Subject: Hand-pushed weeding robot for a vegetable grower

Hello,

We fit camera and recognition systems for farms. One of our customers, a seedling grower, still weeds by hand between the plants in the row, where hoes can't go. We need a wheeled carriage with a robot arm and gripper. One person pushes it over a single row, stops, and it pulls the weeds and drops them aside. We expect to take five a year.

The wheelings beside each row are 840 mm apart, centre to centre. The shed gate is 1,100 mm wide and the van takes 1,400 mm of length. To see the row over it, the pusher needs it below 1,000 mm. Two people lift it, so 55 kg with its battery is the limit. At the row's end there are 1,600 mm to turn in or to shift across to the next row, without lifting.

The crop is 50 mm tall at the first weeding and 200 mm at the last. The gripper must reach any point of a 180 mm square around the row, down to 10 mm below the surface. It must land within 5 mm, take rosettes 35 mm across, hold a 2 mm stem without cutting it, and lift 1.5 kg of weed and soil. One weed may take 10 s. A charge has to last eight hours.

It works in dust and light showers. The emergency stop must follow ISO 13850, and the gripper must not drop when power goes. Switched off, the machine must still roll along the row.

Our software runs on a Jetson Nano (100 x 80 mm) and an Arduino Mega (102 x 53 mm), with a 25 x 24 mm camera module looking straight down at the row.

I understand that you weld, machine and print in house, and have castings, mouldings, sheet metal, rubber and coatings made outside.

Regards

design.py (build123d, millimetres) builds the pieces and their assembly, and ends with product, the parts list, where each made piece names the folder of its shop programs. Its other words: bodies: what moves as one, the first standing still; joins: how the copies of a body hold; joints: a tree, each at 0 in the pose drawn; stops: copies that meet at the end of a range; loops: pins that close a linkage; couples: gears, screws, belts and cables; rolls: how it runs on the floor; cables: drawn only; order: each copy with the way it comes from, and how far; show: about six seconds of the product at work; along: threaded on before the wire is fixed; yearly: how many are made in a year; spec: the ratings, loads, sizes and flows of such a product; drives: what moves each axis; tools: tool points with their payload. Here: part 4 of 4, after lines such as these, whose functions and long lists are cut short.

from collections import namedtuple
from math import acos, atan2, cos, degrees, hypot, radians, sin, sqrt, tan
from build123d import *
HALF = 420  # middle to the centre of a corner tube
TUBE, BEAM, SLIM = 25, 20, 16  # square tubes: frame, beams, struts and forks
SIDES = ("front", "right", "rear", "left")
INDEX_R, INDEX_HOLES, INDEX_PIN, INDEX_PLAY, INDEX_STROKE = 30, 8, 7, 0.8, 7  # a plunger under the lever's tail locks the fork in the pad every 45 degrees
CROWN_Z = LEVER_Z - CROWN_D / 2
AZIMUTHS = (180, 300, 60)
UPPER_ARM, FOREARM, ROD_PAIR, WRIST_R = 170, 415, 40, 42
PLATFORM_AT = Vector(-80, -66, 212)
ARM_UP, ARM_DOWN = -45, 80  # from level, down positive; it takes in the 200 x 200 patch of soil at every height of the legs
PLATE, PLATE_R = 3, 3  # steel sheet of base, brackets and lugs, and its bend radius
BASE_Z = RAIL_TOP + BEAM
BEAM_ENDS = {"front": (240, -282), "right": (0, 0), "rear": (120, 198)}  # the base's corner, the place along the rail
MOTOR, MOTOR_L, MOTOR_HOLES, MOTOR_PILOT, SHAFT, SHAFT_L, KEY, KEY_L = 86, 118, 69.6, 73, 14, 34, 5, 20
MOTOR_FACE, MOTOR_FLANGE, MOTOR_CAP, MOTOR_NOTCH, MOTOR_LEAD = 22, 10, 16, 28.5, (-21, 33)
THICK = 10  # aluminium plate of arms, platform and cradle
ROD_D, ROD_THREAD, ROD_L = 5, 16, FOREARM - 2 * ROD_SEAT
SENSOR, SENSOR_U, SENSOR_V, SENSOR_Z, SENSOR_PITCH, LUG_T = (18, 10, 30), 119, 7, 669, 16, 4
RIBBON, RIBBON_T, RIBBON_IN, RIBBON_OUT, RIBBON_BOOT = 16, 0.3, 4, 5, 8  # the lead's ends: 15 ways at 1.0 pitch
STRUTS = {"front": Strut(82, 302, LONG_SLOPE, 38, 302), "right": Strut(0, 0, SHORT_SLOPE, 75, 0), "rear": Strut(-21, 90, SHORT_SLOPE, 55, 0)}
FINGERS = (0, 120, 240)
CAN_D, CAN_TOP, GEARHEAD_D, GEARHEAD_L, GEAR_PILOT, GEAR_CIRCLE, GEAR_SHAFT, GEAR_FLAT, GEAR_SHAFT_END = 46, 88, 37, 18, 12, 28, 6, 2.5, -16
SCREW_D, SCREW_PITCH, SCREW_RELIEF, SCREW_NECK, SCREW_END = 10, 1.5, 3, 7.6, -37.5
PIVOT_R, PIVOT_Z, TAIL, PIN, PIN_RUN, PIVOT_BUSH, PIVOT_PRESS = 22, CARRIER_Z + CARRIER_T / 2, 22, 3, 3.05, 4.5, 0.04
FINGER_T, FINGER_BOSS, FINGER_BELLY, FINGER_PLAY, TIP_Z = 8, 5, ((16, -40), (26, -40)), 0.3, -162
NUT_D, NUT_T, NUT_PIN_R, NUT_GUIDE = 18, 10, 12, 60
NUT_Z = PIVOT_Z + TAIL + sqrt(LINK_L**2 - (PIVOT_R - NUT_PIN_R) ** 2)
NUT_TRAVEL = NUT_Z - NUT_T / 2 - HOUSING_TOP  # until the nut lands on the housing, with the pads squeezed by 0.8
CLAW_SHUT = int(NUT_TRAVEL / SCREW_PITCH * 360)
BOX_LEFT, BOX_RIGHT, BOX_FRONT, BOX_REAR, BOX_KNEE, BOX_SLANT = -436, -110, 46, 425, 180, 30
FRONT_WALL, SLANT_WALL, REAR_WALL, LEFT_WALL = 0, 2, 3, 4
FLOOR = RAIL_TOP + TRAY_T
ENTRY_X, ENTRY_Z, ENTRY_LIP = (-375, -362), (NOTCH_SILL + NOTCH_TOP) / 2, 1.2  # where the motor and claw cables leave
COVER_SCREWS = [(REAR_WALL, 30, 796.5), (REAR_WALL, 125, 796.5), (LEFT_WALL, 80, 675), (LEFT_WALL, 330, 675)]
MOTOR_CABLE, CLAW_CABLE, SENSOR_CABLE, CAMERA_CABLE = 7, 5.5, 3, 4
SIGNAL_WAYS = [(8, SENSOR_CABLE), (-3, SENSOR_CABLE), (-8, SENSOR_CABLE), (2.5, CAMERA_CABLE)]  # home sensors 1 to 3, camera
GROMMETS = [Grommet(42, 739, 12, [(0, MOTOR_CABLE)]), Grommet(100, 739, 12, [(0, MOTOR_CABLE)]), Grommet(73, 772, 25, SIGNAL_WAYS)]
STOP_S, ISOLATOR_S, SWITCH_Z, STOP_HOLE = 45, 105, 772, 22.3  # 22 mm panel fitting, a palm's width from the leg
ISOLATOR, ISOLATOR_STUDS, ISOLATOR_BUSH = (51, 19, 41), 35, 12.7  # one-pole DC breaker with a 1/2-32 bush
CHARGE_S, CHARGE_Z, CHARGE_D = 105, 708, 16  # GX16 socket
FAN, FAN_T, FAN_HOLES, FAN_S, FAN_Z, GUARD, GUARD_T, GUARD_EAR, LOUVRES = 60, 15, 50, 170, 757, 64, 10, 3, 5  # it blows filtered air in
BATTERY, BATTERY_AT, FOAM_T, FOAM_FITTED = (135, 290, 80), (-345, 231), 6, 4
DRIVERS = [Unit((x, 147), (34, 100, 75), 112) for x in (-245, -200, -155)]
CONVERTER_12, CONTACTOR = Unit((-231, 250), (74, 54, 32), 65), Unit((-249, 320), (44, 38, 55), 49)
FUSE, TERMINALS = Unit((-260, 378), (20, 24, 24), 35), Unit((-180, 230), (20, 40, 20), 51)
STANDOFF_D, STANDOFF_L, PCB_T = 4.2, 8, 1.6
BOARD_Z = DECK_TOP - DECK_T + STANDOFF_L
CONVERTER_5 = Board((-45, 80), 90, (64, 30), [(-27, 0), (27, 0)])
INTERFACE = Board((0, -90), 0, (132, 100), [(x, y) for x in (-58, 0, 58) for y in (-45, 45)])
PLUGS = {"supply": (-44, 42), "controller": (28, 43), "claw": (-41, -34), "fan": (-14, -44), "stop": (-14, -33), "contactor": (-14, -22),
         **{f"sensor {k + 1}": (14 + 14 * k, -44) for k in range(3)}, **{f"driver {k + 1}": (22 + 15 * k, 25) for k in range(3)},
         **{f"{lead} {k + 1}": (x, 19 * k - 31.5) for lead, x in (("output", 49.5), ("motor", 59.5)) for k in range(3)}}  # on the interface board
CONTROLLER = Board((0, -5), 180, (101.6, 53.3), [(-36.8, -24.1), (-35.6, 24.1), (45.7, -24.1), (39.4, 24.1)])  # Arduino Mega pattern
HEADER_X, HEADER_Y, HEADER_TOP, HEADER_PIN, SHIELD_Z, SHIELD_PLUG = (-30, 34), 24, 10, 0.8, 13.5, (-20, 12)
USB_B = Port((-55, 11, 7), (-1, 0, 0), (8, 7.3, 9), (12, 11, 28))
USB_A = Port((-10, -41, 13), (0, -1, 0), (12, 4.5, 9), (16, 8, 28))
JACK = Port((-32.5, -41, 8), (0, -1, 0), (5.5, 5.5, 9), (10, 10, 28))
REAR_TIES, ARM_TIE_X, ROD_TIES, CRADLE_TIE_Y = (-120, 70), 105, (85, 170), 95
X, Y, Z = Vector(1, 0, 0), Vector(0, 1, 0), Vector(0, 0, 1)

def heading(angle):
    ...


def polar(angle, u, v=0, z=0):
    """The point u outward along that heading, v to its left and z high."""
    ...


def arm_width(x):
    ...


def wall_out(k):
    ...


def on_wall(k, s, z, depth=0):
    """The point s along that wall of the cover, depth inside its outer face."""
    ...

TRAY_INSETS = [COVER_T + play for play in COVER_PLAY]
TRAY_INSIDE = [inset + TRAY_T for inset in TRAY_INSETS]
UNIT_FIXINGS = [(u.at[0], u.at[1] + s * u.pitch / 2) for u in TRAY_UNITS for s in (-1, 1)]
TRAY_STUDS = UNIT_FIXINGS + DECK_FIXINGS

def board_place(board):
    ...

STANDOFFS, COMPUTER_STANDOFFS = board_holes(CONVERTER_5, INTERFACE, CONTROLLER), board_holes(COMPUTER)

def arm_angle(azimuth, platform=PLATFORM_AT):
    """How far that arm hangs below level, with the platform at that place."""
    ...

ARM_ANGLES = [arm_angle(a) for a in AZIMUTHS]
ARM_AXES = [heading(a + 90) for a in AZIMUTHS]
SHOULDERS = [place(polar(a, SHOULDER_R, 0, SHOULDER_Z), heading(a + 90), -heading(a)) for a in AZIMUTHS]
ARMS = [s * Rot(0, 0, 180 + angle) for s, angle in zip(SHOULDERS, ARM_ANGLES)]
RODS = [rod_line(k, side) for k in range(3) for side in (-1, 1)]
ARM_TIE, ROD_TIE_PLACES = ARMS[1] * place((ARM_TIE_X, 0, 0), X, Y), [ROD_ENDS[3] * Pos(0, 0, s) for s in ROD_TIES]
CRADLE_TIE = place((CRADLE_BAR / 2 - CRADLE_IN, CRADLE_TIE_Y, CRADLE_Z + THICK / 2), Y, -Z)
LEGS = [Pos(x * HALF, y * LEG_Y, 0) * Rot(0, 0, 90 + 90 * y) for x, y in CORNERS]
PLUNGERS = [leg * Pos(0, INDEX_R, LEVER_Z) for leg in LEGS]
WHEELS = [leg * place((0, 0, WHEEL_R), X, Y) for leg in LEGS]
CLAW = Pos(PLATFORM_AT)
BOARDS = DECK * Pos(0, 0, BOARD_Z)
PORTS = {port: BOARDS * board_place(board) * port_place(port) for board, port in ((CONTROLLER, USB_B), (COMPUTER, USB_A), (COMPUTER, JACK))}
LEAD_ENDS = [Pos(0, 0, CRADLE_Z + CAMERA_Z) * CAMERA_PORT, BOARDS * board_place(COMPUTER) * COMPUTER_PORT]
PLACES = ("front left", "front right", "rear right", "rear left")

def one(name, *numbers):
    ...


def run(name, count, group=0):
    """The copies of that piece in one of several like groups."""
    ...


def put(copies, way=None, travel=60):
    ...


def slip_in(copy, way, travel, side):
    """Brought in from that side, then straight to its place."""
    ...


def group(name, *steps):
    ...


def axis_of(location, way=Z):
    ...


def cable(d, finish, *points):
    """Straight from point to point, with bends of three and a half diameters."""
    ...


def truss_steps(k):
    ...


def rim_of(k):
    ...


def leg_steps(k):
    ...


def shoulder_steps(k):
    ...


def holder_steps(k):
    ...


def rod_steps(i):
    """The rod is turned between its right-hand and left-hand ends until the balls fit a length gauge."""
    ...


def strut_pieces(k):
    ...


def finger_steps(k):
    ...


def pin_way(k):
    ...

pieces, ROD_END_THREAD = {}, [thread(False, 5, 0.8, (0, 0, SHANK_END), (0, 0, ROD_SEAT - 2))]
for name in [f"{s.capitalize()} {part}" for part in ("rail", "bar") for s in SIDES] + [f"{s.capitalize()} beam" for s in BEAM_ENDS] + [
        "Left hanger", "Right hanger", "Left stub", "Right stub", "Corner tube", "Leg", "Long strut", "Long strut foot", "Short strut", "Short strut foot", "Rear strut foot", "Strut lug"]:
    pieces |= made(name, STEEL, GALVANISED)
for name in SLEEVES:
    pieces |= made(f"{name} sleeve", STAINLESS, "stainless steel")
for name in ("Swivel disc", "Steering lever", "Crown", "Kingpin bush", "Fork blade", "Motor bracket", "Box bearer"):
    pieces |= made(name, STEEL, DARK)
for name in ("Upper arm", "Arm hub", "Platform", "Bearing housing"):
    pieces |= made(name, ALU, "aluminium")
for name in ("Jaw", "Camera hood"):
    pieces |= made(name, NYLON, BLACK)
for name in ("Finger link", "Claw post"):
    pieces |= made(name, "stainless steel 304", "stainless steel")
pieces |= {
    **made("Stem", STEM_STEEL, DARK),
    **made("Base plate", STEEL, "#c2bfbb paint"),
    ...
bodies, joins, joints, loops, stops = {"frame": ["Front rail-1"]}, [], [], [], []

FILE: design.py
for k, side in enumerate(SIDES):  # TIG welds, made after riveting; k counts trusses and corners alike
    n, rail, bar = k + 1, f"{side.capitalize()} rail-1", f"{side.capitalize()} bar-1"
    for hand, corner_tube in (("Left", f"Corner tube-{n}"), ("Right", f"Corner tube-{n % 4 + 1}")):
        hanger, stub = f"{hand} hanger-{n}", f"{hand} stub-{n}"
        joins += [[a, b, "weld"] for a, b in ((hanger, rail), (hanger, bar), (stub, hanger), (stub, corner_tube), (rail, corner_tube))]
    joins += [[nut_copy, f"Corner tube-{n}", "crimp"] for nut_copy in run("Rivet nut", 2, k)]
    joins += [[f"Leg cap-{n}", f"Leg-{n}", "press"], [f"Stem-{n}", f"Swivel disc-{n}", "weld"], [f"Stem-{n}", f"Leg-{n}", "glue"], [f"Kingpin bush-{n}", f"Steering lever-{n}", "weld"]]
    for i in (2 * k + 1, 2 * k + 2):
        joins += [[part, f"Crown-{i}", "weld"] for part in (f"Kingpin bush-{n}", f"Steering lever-{n}", f"Fork blade-{i}")]
        joins += [[f"Axle sleeve-{i}", f"Fork blade-{i}", "glue"], [f"Crown plug-{i}", f"Crown-{i}", "press"], [f"Swivel bearing-{i}", f"Kingpin bush-{n}", "press"], [f"Pad stud-{i}", f"Swivel disc-{n}", "weld"]]
    fork, wheel, lock = (f"{PLACES[k]} {part}" for part in ("fork", "wheel", "lock"))
    bodies[fork], bodies[lock] = [f"{part}-{n}" for part in ("Kingpin bush", "Steering lever", "Index plunger", "Hub cones", "Axle")], [f"Index pin-{n}"]
    bodies[fork] += [c for part in ("Crown", "Swivel bearing", "Fork blade", "Crown plug", "Axle sleeve", "Axle nut") for c in run(part, 2, k)]
    bodies[wheel] = [f"Tyre-{n}", rim_of(k), f"Spoked hub-{n}"]
    # The index pin bears 40 N m in the pad: all four straight along the row, all at 90 degrees across to the next, at 45 to turn on the spot.
    # The kingpin's screw is tight on the stem's end, and the disc springs press the lever on the pad with 600 N: with the pin out, 35 N on the lever turn the fork.
    joints += [
        {"name": f"{PLACES[k]} swivel", "type": "hinge", "on": "frame", "moves": fork, "at": list((LEGS[k] * Pos(0, 0, CROWN_Z)).position), "axis": [0, 0, 1],
         "after": {lock: INDEX_STROKE}, "holds_by": [f"Swivel pad-{n}", f"Index pin-{n}"]},
        {"name": lock, "type": "slide", "on": fork, "moves": lock, "at": list(PLUNGERS[k].position), "axis": [0, 0, -1], "range": [0, INDEX_STROKE], "holds_by": [f"Index plunger-{n}", f"Index pin-{n}"]},
        {"name": wheel, "type": "hinge", "on": fork, "moves": wheel, "at": list(WHEELS[k].position), "axis": [1, 0, 0]},
    ]
bodies["platform"] = ["Platform-1", "Claw motor-1", "Finger carrier-1", "Bearing housing-1", "Spindle bearing outer ring-1", "Bearing circlip-1", "Housing circlip-1"] + [c for part in ("Claw motor screw", "Claw post", "Post screw", "Pivot pin") for c in run(part, 3)]
bodies["platform"] += run("Ball spacer", 6, 1) + run("Left-hand rod end ball", 6) + run("Joint screw", 3, 1) + run("Joint nut", 3, 1)
for k in range(3):
    n = k + 1
    strut, foot, strut_lug = strut_pieces(k)
    joins += [[strut, foot, "weld"], [strut, strut_lug, "weld"], *([c, f"Motor bracket-{n}", "press"] for c in run("Bracket stud", 2, k) + run("Cradle stud", 2, k) + run("Stepper nut", 4, k) + one("Bracket dowel", n))]
    joins += [[f"Arm hub-{n}", f"Stepper rotor-{n}", "clamp"], [f"Magnet insert-{n}", f"Sensor holder-{n}", "press"]]
    bodies[f"arm {n}"] = [f"{part}-{n}" for part in ("Upper arm", "Arm hub", "Stepper rotor", "Shaft key", "Pinch screw", "Park keeper", "Keeper screw", "Joint screw", "Joint nut")] + run("Arm screw", 4, k) + run("Ball spacer", 2, k) + run("Rod end ball", 2, k)
    # Each shoulder's own range. The rod ends (35 degrees sideways), the struts and the soil couple the three:
    # the controller reaches the ends only by moving all of them, and keeps the platform within 150 of the middle
    joints.append({"name": f"shoulder {n}", "type": "hinge", "on": "frame", "moves": f"arm {n}", "at": list(SHOULDERS[k].position), "axis": list(ARM_AXES[k]), "range": [round(limit - ARM_ANGLES[k], 2) for limit in (ARM_UP, ARM_DOWN)]})
    # Park catch: the magnet holds 2.3 N m without current, where the weight asks 0.4. The controller parks the arms there before it is switched off
    # and on a low battery, and the motors pull them free; after a stop the claw is lifted by hand until the three click home.
    stops.append({"joint": f"shoulder {n}", "at": joints[-1]["range"][0], "between": [f"Park keeper-{n}", f"Park magnet-{n}"]})
for i, line in enumerate(RODS):
    forearm = f"forearm {i // 2 + 1}{'ab'[i % 2]}"
    bodies[forearm] = [f"{part}-{i + 1}" for part in ("Forearm rod", "Rod end", "Left-hand rod end", "Jam nut", "Left-hand jam nut")]
    joints.append({"name": forearm.replace("forearm", "elbow"), "type": "ball", "on": f"arm {i // 2 + 1}", "moves": forearm, "at": list(line.elbow), "axis": list(line.way)})
    if i:
        loops.append({"type": "ball", "between": [forearm, "platform"], "at": list(line.wrist), "axis": list(line.way)})
joints.append({"name": "wrist", "type": "ball", "on": "forearm 1a", "moves": "platform", "at": list(RODS[0].wrist), "axis": list(RODS[0].way)})
bodies["arm 2"].append("Arm tie-1")
bodies["forearm 2b"] += run("Rod tie", 2)
joins += [["Arm tie-1", "Upper arm-2", "tie"], *([c, "Forearm rod-4", "tie"] for c in run("Rod tie", 2))]
bodies["spindle"] = ["Claw motor shaft-1", "Slip hub-1", "Tolerance ring-1", "Spindle-1", "Spindle bearing inner ring-1", "Spindle lock nut-1"]
joins += [["Tolerance ring-1", part, "press"] for part in ("Slip hub-1", "Spindle-1")]
bodies["claw nut"] = ["Claw nut-1", *run("Link pin", 3)]
joints += [
    {"name": "claw", "type": "hinge", "on": "platform", "moves": "spindle", "at": list(PLATFORM_AT), "axis": [0, 0, 1], "range": [0, CLAW_SHUT]},
    {"name": "claw nut", "type": "slide", "on": "platform", "moves": "claw nut", "at": list(PLATFORM_AT + Z * NUT_Z), "axis": [0, 0, -1]},
]
for k, angle in enumerate(FINGERS):
    n, across = k + 1, list(heading(angle + 90))
    bodies[f"finger {n}"], bodies[f"link {n}"] = [f"{part}-{n}" for part in ("Finger", "Tail pin", "Pivot bush", "Jaw", "Jaw pad", "Jaw screw")], [f"Finger link-{n}"]
    joins.append([f"Jaw pad-{n}", f"Jaw-{n}", "glue"])
    joins += [[f"{part}-{n}", seat, "press"] for part, seat in (("Link pin", "Claw nut-1"), ("Pivot pin", "Finger carrier-1"), ("Tail pin", f"Finger-{n}"), ("Pivot bush", f"Finger-{n}"))]
    joints += [
        {"name": f"finger {n}", "type": "hinge", "on": "platform", "moves": f"finger {n}", "at": list(PLATFORM_AT + polar(angle, PIVOT_R, 0, PIVOT_Z)), "axis": across},
        {"name": f"link {n}", "type": "hinge", "on": "claw nut", "moves": f"link {n}", "at": list(PLATFORM_AT + polar(angle, NUT_PIN_R, 0, NUT_Z)), "axis": across},
    ]
    loops.append({"between": [f"link {n}", f"finger {n}"], "at": list(PLATFORM_AT + polar(angle, PIVOT_R, 0, PIVOT_Z + TAIL)), "axis": across})
joins += [["Spindle bearing outer ring-1", "Bearing housing-1", "press"], ["Bearing housing-1", "Finger carrier-1", "press"], *([c, "Deck-1", "press"] for c in run("Standoff", len(STANDOFFS)) + run("Computer standoff", 4))]
joins += [[c, "Bearing housing-1", "snap"] for c in ("Bearing circlip-1", "Housing circlip-1")]
joins += [*([c, "Tray-1", "press"] for c in run("Tray stud", len(TRAY_STUDS)) + run("Bearer stud", 2) + run("Cover nut", 4)), *([c, "Tray-1", "snap"] for c in [*run("Motor grommet", 2), "Signal grommet-1"])]
joins += [["Camera window-1", "Camera hood-1", "glue"], ["Camera lead end-1", "Camera-1", "press"], ["Cover seal-1", "Tray-1", "glue"], ["Cradle tie-1", "Cradle-1", "tie"], ["Rail tie-5", "Front rail-1", "tie"]]
joins += [*([c, "Controller-1", "press"] for c in ("Controller shield-1", "USB-B plug-1")), *([c, "Computer-1", "press"] for c in ("USB-A plug-1", "Supply plug-1", "Camera lead end-2"))]
joins += [["Battery pad-1", "Deck-1", "glue"], *([c, f"{side} rail-1", "tie"] for k, side in enumerate(("Left", "Rear")) for c in run("Rail tie", 2, k)), *([c, "Front beam-1", "tie"] for c in run("Beam tie", 2)), *([c, "Right beam-1", "glue"] for c in run("Tape wrap", 2))]

order = [*(truss_steps(k) for k in range(4)), put("@front truss"), put("Corner tube-1", -X), put("Corner tube-2", X), put("@right truss", X), put("@left truss", -X),
         put(one("Corner tube", 3, 4), Y), put("@rear truss", Y)]
for k in range(4):
    order += leg_steps(k)
order += [
    *(steps(k) for steps in (shoulder_steps, holder_steps) for k in range(3)),
    group("camera", put("Camera hood-1"), put("Camera window-1", -Z, 20), put("Camera-1", Z), put(run("Camera screw", 4), Z), put("Camera lead end-1", Y, 30), put("Camera grommet-1", Z, 20)),
    *(group(f"{s} beam", put(f"{s.capitalize()} beam-1"), put([f"Base sleeve-{n}", f"Beam sleeve-{n}"], Z, 30)) for n, s in enumerate(BEAM_ENDS, 1)),
    group("delta base", put("Base plate-1"), *(put(f"@{s} beam", -Z) for s in BEAM_ENDS), put(run("Base bolt", 3), -Z), put(run("Base nut", 3), Z),
          *(put(f"@shoulder {n}", -Z, 150) for n in (1, 2, 3)), put(run("Bracket nut", 6), Z), put("Cradle-1", -Z, 100), put(run("Cradle nut", 6), -Z),
          put("@camera", -Z), put(run("Hood screw", 2), -Z), *(put(f"@holder {n}", Z) for n in (1, 2, 3)), put([*run("Holder screw", 5), "Holder post-1"], Z), put("Holder post screw-1", Z),
          *(step for k in range(3) for step in (put(f"Home sensor-{k + 1}", Z), put(run("Sensor screw", 2, k), ARM_AXES[k], 30)))),
    put("@delta base", Z, 300), *(slip_in(f"Rail sleeve-{k + 1}", -Z, 26, heading(90 * k - 90)) for k in range(3)),
    put(run("Beam washer", 3), Z), put(run("Beam bolt", 3), Z), *(slip_in(f"Beam nut-{k + 1}", -Z, 30, heading(90 * k - 90)) for k in range(3)),
    group("nut", put("Claw nut-1"), *(step for k in range(3) for step in (put(f"Finger link-{k + 1}", heading(FINGERS[k]), 30), put(f"Link pin-{k + 1}", pin_way(k), 30)))),
    group("carrier", put("Bearing housing-1"), put(["Spindle bearing outer ring-1", "Spindle bearing inner ring-1"], -Z, 30), put("Bearing circlip-1", -Z, 30),
          put("Finger carrier-1", -Z, 40), put("Housing circlip-1", -Z, 20)),
    group("spindle", put("Spindle-1"), put("Tolerance ring-1", Z, 20), put("Slip hub-1", Z, 20), put("@nut", -Z), put("@carrier", -Z), put("Spindle lock nut-1", -Z, 30)),
    *(finger_steps(k) for k in range(3)),
    group("claw", put("Platform-1"), put(["Claw motor-1", "Claw motor shaft-1"], Z), put(run("Claw motor screw", 3), -Z), put(run("Claw post", 3), -Z), put("@spindle", -Z, 80), put(run("Post screw", 3), -Z, 90),
          *(step for k in range(3) for step in (put(f"@finger {k + 1}", heading(FINGERS[k]), 40), put([f"Pivot pin-{k + 1}", f"Tail pin-{k + 1}"], pin_way(k), 30)))),
    *(rod_steps(i) for i in range(6)),
]
for k, v in enumerate(ARM_AXES):
    order += [put(f"Ball spacer-{2 * k + 1}", -v, 20), put(f"Ball spacer-{2 * k + 2}", v, 20), put(f"@forearm {2 * k + 1}", -v, 15), put(f"@forearm {2 * k + 2}", v, 15),
              put(f"Joint screw-{k + 1}", v, 65), put(f"Joint nut-{k + 1}", -v, 15)]
order += [put("@claw", -Z, 150), put(run("Ball spacer", 6, 1), -Z, 20)]
for k, v in enumerate(ARM_AXES):
    order += [put(f"Joint screw-{k + 4}", v, 65), put(f"Joint nut-{k + 4}", -v, 15)]
for k, side in enumerate(STRUTS):
    strut, foot, strut_lug = strut_pieces(k)
    order += [group(f"{side} strut", put(strut), put(foot, -Z), put(strut_lug, Z), put(f"Foot sleeve-{k + 1}", Z, 20)), put(f"@{side} strut", heading(90 * k - 90), 400)]
order += [
    put(run("Lug screw", 3), -Z, 20), *(slip_in(f"Foot {part}-{k + 1}", Z, 60, heading(90 * k - 90)) for k in range(3) for part in ("washer", "bolt")),
    put(run("Rail sleeve", 3, 1), -Z, 140), put(run("Foot nut", 3), -Z, 140),
    group("tray", put("Tray-1"), put(run("Tray stud", len(TRAY_STUDS)), -Z, 20), put(run("Bearer stud", 2), Z, 35), *(put(f"Cover nut-{n}", -wall_out(k), 15) for n, (k, s, z) in enumerate(COVER_SCREWS, 1)),
          put([*run("Motor grommet", 2), "Signal grommet-1", "Fan guard-1"], wall_out(SLANT_WALL), 20), put("Fan-1", -wall_out(SLANT_WALL), 30), put(run("Fan screw", 4), wall_out(SLANT_WALL), 30),
          put("Charge socket-1", Y, 30), put("Socket nut-1", -Y, 30), put("Cover seal-1", Z, 140)),
    group("bearer", put("Box bearer-1"), put([*one("Foot sleeve", 4, 5), "Bearer sleeve-1"], Z, 20)),
    {"put": ["@bearer"], "path": [list(-Y * 14), list(-Z * 50), list(-X * 400)]}, *(slip_in(copy, -Z, 60, -X) for copy in ("Bearer washer-1", "Bearer screw-1")),
    put("@tray", Z, 200), put(run("Tray bolt", 3), Z), put(run("Bearer nut", 2), -Z, 50),
    *(slip_in(copy, -Z, 50, -X) for k in range(3) for copy in (f"Rail sleeve-{k + 7}", f"Tray washer-{k + 1}", f"Tray nut-{k + 1}")),
    put([*run("Stepper driver", 3), "Converter 12 V-1", "Contactor-1", "Fuse holder-1", "Terminal strip-1"], Z, 160), put(run("Unit nut", len(UNIT_FIXINGS)), Z, 160), put("Battery-1", Z, 160),
    group("deck", put("Deck-1"), put(run("Standoff", len(STANDOFFS)) + run("Computer standoff", 4), -Z, 100), put("Battery pad-1", -Z, 100),
          put(["Converter 5 V-1", "Interface board-1", "Controller-1", "Computer-1"], Z), put(run("Board screw", len(STANDOFFS)) + run("Computer screw", 4), Z),
          put(["Controller shield-1", "Camera lead end-2"], Z, 20), put(["USB-A plug-1", "USB-B plug-1", "Supply plug-1"], X, 20)),
    put("@deck", Z, 200), put(run("Deck nut", 4), Z, 160), put("Cable grommet-1", Z, 150),
    put("Stop button-1", Y, 30), *(slip_in(copy, -Y, 13, Z) for copy in ("Stop contacts-1", "Isolator switch-1")), put("Isolator knob-1", Y, 30),
    put("Cover-1", Z, 200), *(put(f"Cover screw-{n}", wall_out(k), 20) for n, (k, s, z) in enumerate(COVER_SCREWS, 1)),
    put("Corner panel-1", Z, 200), put(run("Panel screw", 3), Z),
    {"put": [*run("Rail tie", 5), *run("Beam tie", 2), *run("Rod tie", 2), "Arm tie-1", "Cradle tie-1", "Bundle tie-1"], "in_place": "tied"}, {"put": run("Tape wrap", 2), "in_place": "wound"},
]


def claw_to(x, y, z):
    """The three shoulders' moves that bring the platform there."""
    return {f"shoulder {k + 1}": round(arm_angle(a, Vector(x, y, z)) - ARM_ANGLES[k], 1) for k, a in enumerate(AZIMUTHS)}


def on_board(board, x, y, z):
    return (BOARDS * board_place(board) * Pos(x, y, z)).position


def socket(name, z=BOARD_Z + PCB_T):
    return on_board(INTERFACE, *PLUGS[name], z - BOARD_Z)


def plug_end(port, out=0):
    return (PORTS[port] * Pos(0, 0, port.grip[2] + out)).position


def pole(unit, side):
    return Vector(unit.at[0], unit.at[1] + side * unit.size[1] / 4, FLOOR + unit.size[2] + 4)


def terminal(k, y):
    return Vector(DRIVERS[k].at[0] + 7, DRIVERS[k].at[1] + y, FLOOR + DRIVERS[k].size[2] + 10)


def raised(point, z):
    return Vector(point.X, point.Y, z)


def bridge(d, finish, start, end, z, *between):
    """Up from one terminal, across at that height, down to the other."""
    return cable(d, finish, start, raised(start, z), *((x, y, z) for x, y in between), raised(end, z), end)


def motor_lead(k, out=0):
    return (SHOULDERS[k] * Pos(*MOTOR_LEAD, MOTOR_FACE + MOTOR_L + 3 + out)).position


def sensor_lead(k, rise=0):
    return polar(AZIMUTHS[k], SENSOR_U, SENSOR_V + SENSOR[1] / 2, SENSOR_Z + SENSOR[2] / 2 + rise)


def through_entry(k, z):
    """Down from that height in front of the battery, and out through the front wall."""
    return (ENTRY_X[k], DROP_Y, z), (ENTRY_X[k], DROP_Y, ENTRY_Z), (ENTRY_X[k], BOX_FRONT - 22, ENTRY_Z)


def out_of_box(k, hole, out, z, *between):
    """From that motor's plug, across at that height, and square through that grommet."""
    start, (s, level) = socket(f"motor {k + 1}"), GROMMETS[hole][:2]
    return start, raised(start, z), *((x, y, z) for x, y in between), on_wall(SLANT_WALL, s, z, 50), on_wall(SLANT_WALL, s, level, 50), on_wall(SLANT_WALL, s, level, -out)


def signal_run(start, way, out=16):
    """From a board, square through that way of the upper grommet."""
    s, z = GROMMETS[2].s + SIGNAL_WAYS[way][0], GROMMETS[2].z
    return start, raised(start, z), on_wall(SLANT_WALL, s, z, 25), on_wall(SLANT_WALL, s, z, -out)


def sensor_run(start, way):
    """Then down the wall and onto the base plate, where no arm or rod comes."""
    points, aside = signal_run(start, way), -SIGNAL_WAYS[way][0]
    return *points, raised(points[-1], ON_BASE), (aside - 48, 127 + aside, ON_BASE)


def lead_end_at(k, out=0):
    return (LEAD_ENDS[k] * Pos(0, 0, RIBBON_OUT + RIBBON_BOOT + out)).position


def stop_lead(out=0):
    return on_wall(REAR_WALL, STOP_S, SWITCH_Z + 11, TRAY_INSIDE[REAR_WALL] + 40 + out)


def isolator_lead(side, out=0):
    return on_wall(REAR_WALL, ISOLATOR_S + side * ISOLATOR_STUDS / 2, SWITCH_Z, TRAY_INSIDE[REAR_WALL] + ISOLATOR[2] + 4 + out)


def carried(body, frame, at, way):
    """A point of a cable that moves with that body."""
    return [body, list((frame * Pos(*at)).position), list(axis_of(frame, Vector(way).normalized()))]


# Rails
#   48 V, 20 A: battery, fuse, isolator, terminal strip; 2.5 mm2 red and black.
#   Charging, 54.6 V 5 A: socket to the battery's own protected charge port; 0.75 mm2.
#   The battery's BMS reports its charge to the computer's wireless card; at 10 %, or when the report fails, the computer has the controller park the arms.
#   48 V, 3 x 4 A: contactor to the three stepper drivers; 1.5 mm2.
#   Both converters hang on the terminal strip by 1.5 mm2. A cable of several cores, or a ribbon, is drawn as one round lead
#   12 V, 10 A: converter to the interface board, 2 x 1 mm2. A 2 A fuse feeds fan, home sensors, logic and coils; a 7.5 A fuse and a relay feed the claw motor.
#   5 V, 5 A: converter to the computer, and by USB to the controller; both stay on at a stop.
# Stop
#   The button's two contacts break both sides of the coils of contactor and relays, and clear a latch that disables the drivers.
#   Letting the button out starts nothing: the controller sets the latch, which it can only once the contactor's mirror contact has closed.
#   One signal, latch and the controller's enable together, frees the drivers and pulls in contactor and relays; a reset or dead controller drops them all.
#   At rest, three changeover relays take the steppers off their drivers and short the windings, so that the claw sinks at about 50 mm/s instead of falling.
#   If the 12 V fail, a reservoir keeps the drivers disabled for 50 ms, until the relays have changed over.
# Loads
#   Steppers 1 to 3, 6 A: drivers 1 to 3, by 4 x 1 mm2 to the interface board's relays and 4 x 1 mm2 from there; step, direction and enable from the interface board.
#   They have no holding brake or encoder; switched off, the arms hang on their park magnets.
#   Claw motor, 7.5 A stalled, 2 A when its coupling slips, with its own encoder and driver: 12 V and a serial line from the interface board, 4 x 0.75 mm2.
#   Home sensors 1 to 3: inputs of the interface board, 3 x 0.14 mm2. Camera: round sheathed lead with flat ends to the computer.
RED, INK, GREY = "red plastic", "black rubber", "light grey plastic"
BATTERY_END, DROP_Y = BATTERY_AT[1] + BATTERY[1] / 2, 76
ON_BASE, REAR_RUN = BASE_Z + PLATE + 2, HALF + (TUBE + MOTOR_CABLE) / 2 + 0.3
CONVERTER_TOP = Vector(*CONVERTER_12.at, FLOOR + CONVERTER_12.size[2])
UNDER_CRADLE = (CRADLE_TIE * Pos((THICK + CAMERA_CABLE) / 2 + 0.5, 0, 0)).position

UNDER_ARM, BESIDE_ROD = (arm_width(ARM_TIE_X) + CLAW_CABLE) / 2 + 0.5, (ROD_D + CLAW_CABLE) / 2 + 0.5
claw_cable = cable(CLAW_CABLE, GREY, socket("claw"), socket("claw", 784), *through_entry(1, 784), (-385, -25, 650), (-404.4, -65, 644), (-404.4, -404.4, 644),
                   (-276, -404.4, 644), (-255, -374.2, 653), (-128, -196.7, 653), (-70, -185, 652), polar(300, 118, -50, 650), polar(300, 104, -46, 590), polar(300, 70, -39, 572))
claw_cable["through"] += [  # it hangs in free loops at shoulder, elbow and wrist, 60, 80 and 30 longer than the widest pose asks between its ties
    carried("arm 2", ARMS[1], (4, 33, -19), Z),
    carried("arm 2", ARMS[1], (26, 28, 0), (1, -0.2, 0)),
    *(carried("arm 2", ARMS[1], (ARM_TIE_X + s, UNDER_ARM, 0), X) for s in (-15, 5)),
    carried("arm 2", ARMS[1], (UPPER_ARM - 20, -10, 48), (0.8, -0.5, 0.3)),
    carried("arm 2", ARMS[1], (UPPER_ARM + 22, 12, 52), (0, 1, 0)),
    *(carried("forearm 2b", tie, (BESIDE_ROD, 0, 0), Z) for tie in ROD_TIE_PLACES),
    carried("platform", CLAW, (CAN_D / 2 + 75, 0, CAN_TOP - 25), (-1, 0, 0)),
    carried("platform", CLAW, (CAN_D / 2 + 2, 0, CAN_TOP - 10), -X),
]
cables = [
    cable(3.5, RED, (-330, BATTERY_END, 705), (-330, 408, 705), (-285, 408, 705), raised(pole(FUSE, 1), 705), pole(FUSE, 1)),
    cable(3.5, RED, pole(FUSE, -1), raised(pole(FUSE, -1), SWITCH_Z), isolator_lead(-1, 14), isolator_lead(-1)),
    cable(3.5, RED, isolator_lead(1), isolator_lead(1, 14), raised(isolator_lead(1, 14), 797), (-265, 350, 797), (-225, 275, 787), raised(pole(TERMINALS, 1), 787), pole(TERMINALS, 1)),
    cable(3.5, INK, (-345, BATTERY_END, 686), (-345, 413, 686), (-272, 413, 686), (-245, 365, 724), (-202, 290, 724), raised(pole(TERMINALS, -1), 724), pole(TERMINALS, -1)),
    bridge(3.5, RED, pole(TERMINALS, 1), pole(CONTACTOR, 1), 731, (-228, 285)),
    *(bridge(3, RED, pole(CONTACTOR, -1), terminal(k, 39), 755) for k in range(3)),
    *(bridge(3, INK, pole(TERMINALS, -1), terminal(k, 33), 759) for k in range(3)),
    *(bridge(3, core, pole(TERMINALS, s), CONVERTER_TOP + Vector(24, 6 * s), 712) for core, s in ((RED, 1), (INK, -1))),
    *(bridge(3, core, pole(TERMINALS, s), on_board(CONVERTER_5, -15, 4 * s, 18), 793) for core, s in ((RED, 1), (INK, -1))),
    *(cable(2.2, core, on_wall(REAR_WALL, CHARGE_S + s, CHARGE_Z, TRAY_INSETS[REAR_WALL] + 12), on_wall(REAR_WALL, CHARGE_S + s, CHARGE_Z, BOX_REAR - BATTERY_END)) for core, s in ((RED, 2), (INK, -2))),
    bridge(4.5, INK, CONVERTER_TOP - X * 24, socket("supply"), 781),
    cable(3.5, INK, plug_end(JACK), plug_end(JACK, 13), raised(plug_end(JACK, 13), 789), raised(on_board(CONVERTER_5, 15, 0, 18), 789), on_board(CONVERTER_5, 15, 0, 18)),
    cable(3.5, GREY, plug_end(USB_A), plug_end(USB_A, 24), plug_end(USB_B, 32), plug_end(USB_B)),
    bridge(1, GREY, on_board(CONTROLLER, *SHIELD_PLUG, SHIELD_Z + PCB_T + 2.5), socket("controller"), 786),  # 16-way ribbon
    *(bridge(3, GREY, socket(f"driver {k + 1}"), terminal(k, -25 - 6 * k), z) for k, z in enumerate((799, 777, 776))),
    *(bridge(5, INK, socket(f"output {k + 1}"), terminal(k, 24), z, (x, y)) for k, (x, y, z) in enumerate(((-265, 145, 784), (-265, 148, 792), (-275, 182, 794)))),
    bridge(3.5, INK, socket("contactor"), Vector(CONTACTOR.at[0] - 14, CONTACTOR.at[1], FLOOR + CONTACTOR.size[2]), 800),
    cable(4, INK, socket("stop"), socket("stop", 786), stop_lead(25), stop_lead()),
    *(cable(1.4, core, socket("fan") + X * s, socket("fan", 803) + X * s, *(on_wall(SLANT_WALL, FAN_S - s, z, depth) for z, depth in ((803, 35), (FAN_Z, 35), (FAN_Z, TRAY_INSIDE[SLANT_WALL] + FAN_T))))
      for core, s in ((RED, -1.25), (INK, 1.25))),
    cable(MOTOR_CABLE, INK, socket("motor 1"), socket("motor 1", 792), *through_entry(0, 792), (-390, -20, 664), (-403.7, -65, 652),
          (-403.7, -403.7, 652), (-267, -403.7, 652), (-113, -189, 652), motor_lead(0, 29), motor_lead(0)),
    cable(MOTOR_CABLE, INK, *out_of_box(1, 1, 30, 784, (-250, 210)), (-175, 440, 730), (-160, REAR_RUN, 645), (95, REAR_RUN, 645), (140, REAR_RUN, 622), (165, 385, 622), (190, 335, 651), (295, 100, 651), motor_lead(1, 75), motor_lead(1)),
    cable(MOTOR_CABLE, INK, *out_of_box(2, 0, 22, 801, (-235, 205)), (-60, 258, 690), (-10, 218, 710), (32, 182, 652), (-30, 172, 622), (-115, 210, 636), motor_lead(2, 34), motor_lead(2)),
    claw_cable,
    cable(SENSOR_CABLE, GREY, *sensor_run(socket("sensor 1"), 0), (-66, sensor_lead(0).Y, ON_BASE), sensor_lead(0, 17), sensor_lead(0)),
    cable(SENSOR_CABLE, GREY, *sensor_run(socket("sensor 2"), 1), (-56, 55, ON_BASE), (20, -58, ON_BASE), sensor_lead(1, 17), sensor_lead(1)),
    cable(SENSOR_CABLE, GREY, *sensor_run(socket("sensor 3"), 2), (0, 116, 686), sensor_lead(2, 16), sensor_lead(2)),
    # the camera's lead dips before the cradle, so that rain drips off it
    cable(CAMERA_CABLE, INK, lead_end_at(1), raised(lead_end_at(1), 788), *signal_run(lead_end_at(1), 3, 48)[2:], (-98, 262, 650), (UNDER_CRADLE.X, 215, 510), UNDER_CRADLE + Y * 55, UNDER_CRADLE - Y * 35,
          lead_end_at(0, 33), lead_end_at(0)),
]
ASIDE, WEED = (-120, 60, 280), (60, -50)  # held aside, the claw leaves the camera a free view of the patch

product = {
    "name": "Weeding rover with delta arm and claw",
    "yearly": 5,
    "pieces": pieces,
    "bodies": bodies,
    "joins": joins,
    "joints": joints,
    "loops": loops,
    "stops": [*stops, {"joint": "claw nut", "at": NUT_TRAVEL, "between": ["Claw nut-1", "Bearing housing-1"]}],
    "couples": [{"follows": "claw nut", "drive": "claw", "ratio": SCREW_PITCH / 360, "between": ["Claw nut-1", "Spindle-1"]}],
    "drives": [
        *({"joint": f"shoulder {n}", "by": [f"Stepper stator-{n}", f"Stepper rotor-{n}"], "rated": 6, "peak": 8.5, "speed": 240} for n in (1, 2, 3)),
        # The motor's own figures. Its driver is set to stop at 0.3 N m: 230 N on the spindle, 34 N at each jaw; the thread then holds the grip.
        # Along 15 mm of a 2 mm stem that is 1.1 MPa at most; the pads close round the stem and take part of it on each other.
        # Whatever the setting, the tolerance ring slips at 0.6 N m, so that spindle and bearing never get more than 460 N, nor a jaw 68 N.
        {"joint": "claw", "by": ["Claw motor-1", "Claw motor shaft-1"], "rated": 0.8, "peak": 3.1, "speed": 1200},
    ],
    "tools": [{"on": "Platform-1", "at": list(PLATFORM_AT + Z * TIP_Z), "payload_kg": 1.5}],
    "rolls": {"along": [0, -1, 0], "wheels": [[f"{where} wheel", f"Tyre-{n}"] for n, where in enumerate(PLACES, 1)]},
    "cables": cables,
    "order": order,
    "show": [
        {"move": {"roll": 250, **claw_to(*ASIDE)}, "seconds": 1.3},
        {"move": claw_to(*WEED, 230), "seconds": 0.7},
        {"move": claw_to(*WEED, 170), "seconds": 0.5},
        {"move": {"claw": CLAW_SHUT}, "seconds": 1.6},
        {"move": claw_to(*WEED, 290), "seconds": 0.6},
        {"move": claw_to(*ASIDE), "seconds": 0.7},
        {"move": {"claw": 0}, "seconds": 1.6},
        {"move": {stop["joint"]: stop["at"] for stop in stops}, "seconds": 0.6},
    ],
    "spec": {"grams": 48000, "size": [980, None, 808], "volts": 48, "watts": 170, "run_hours": 8},
}
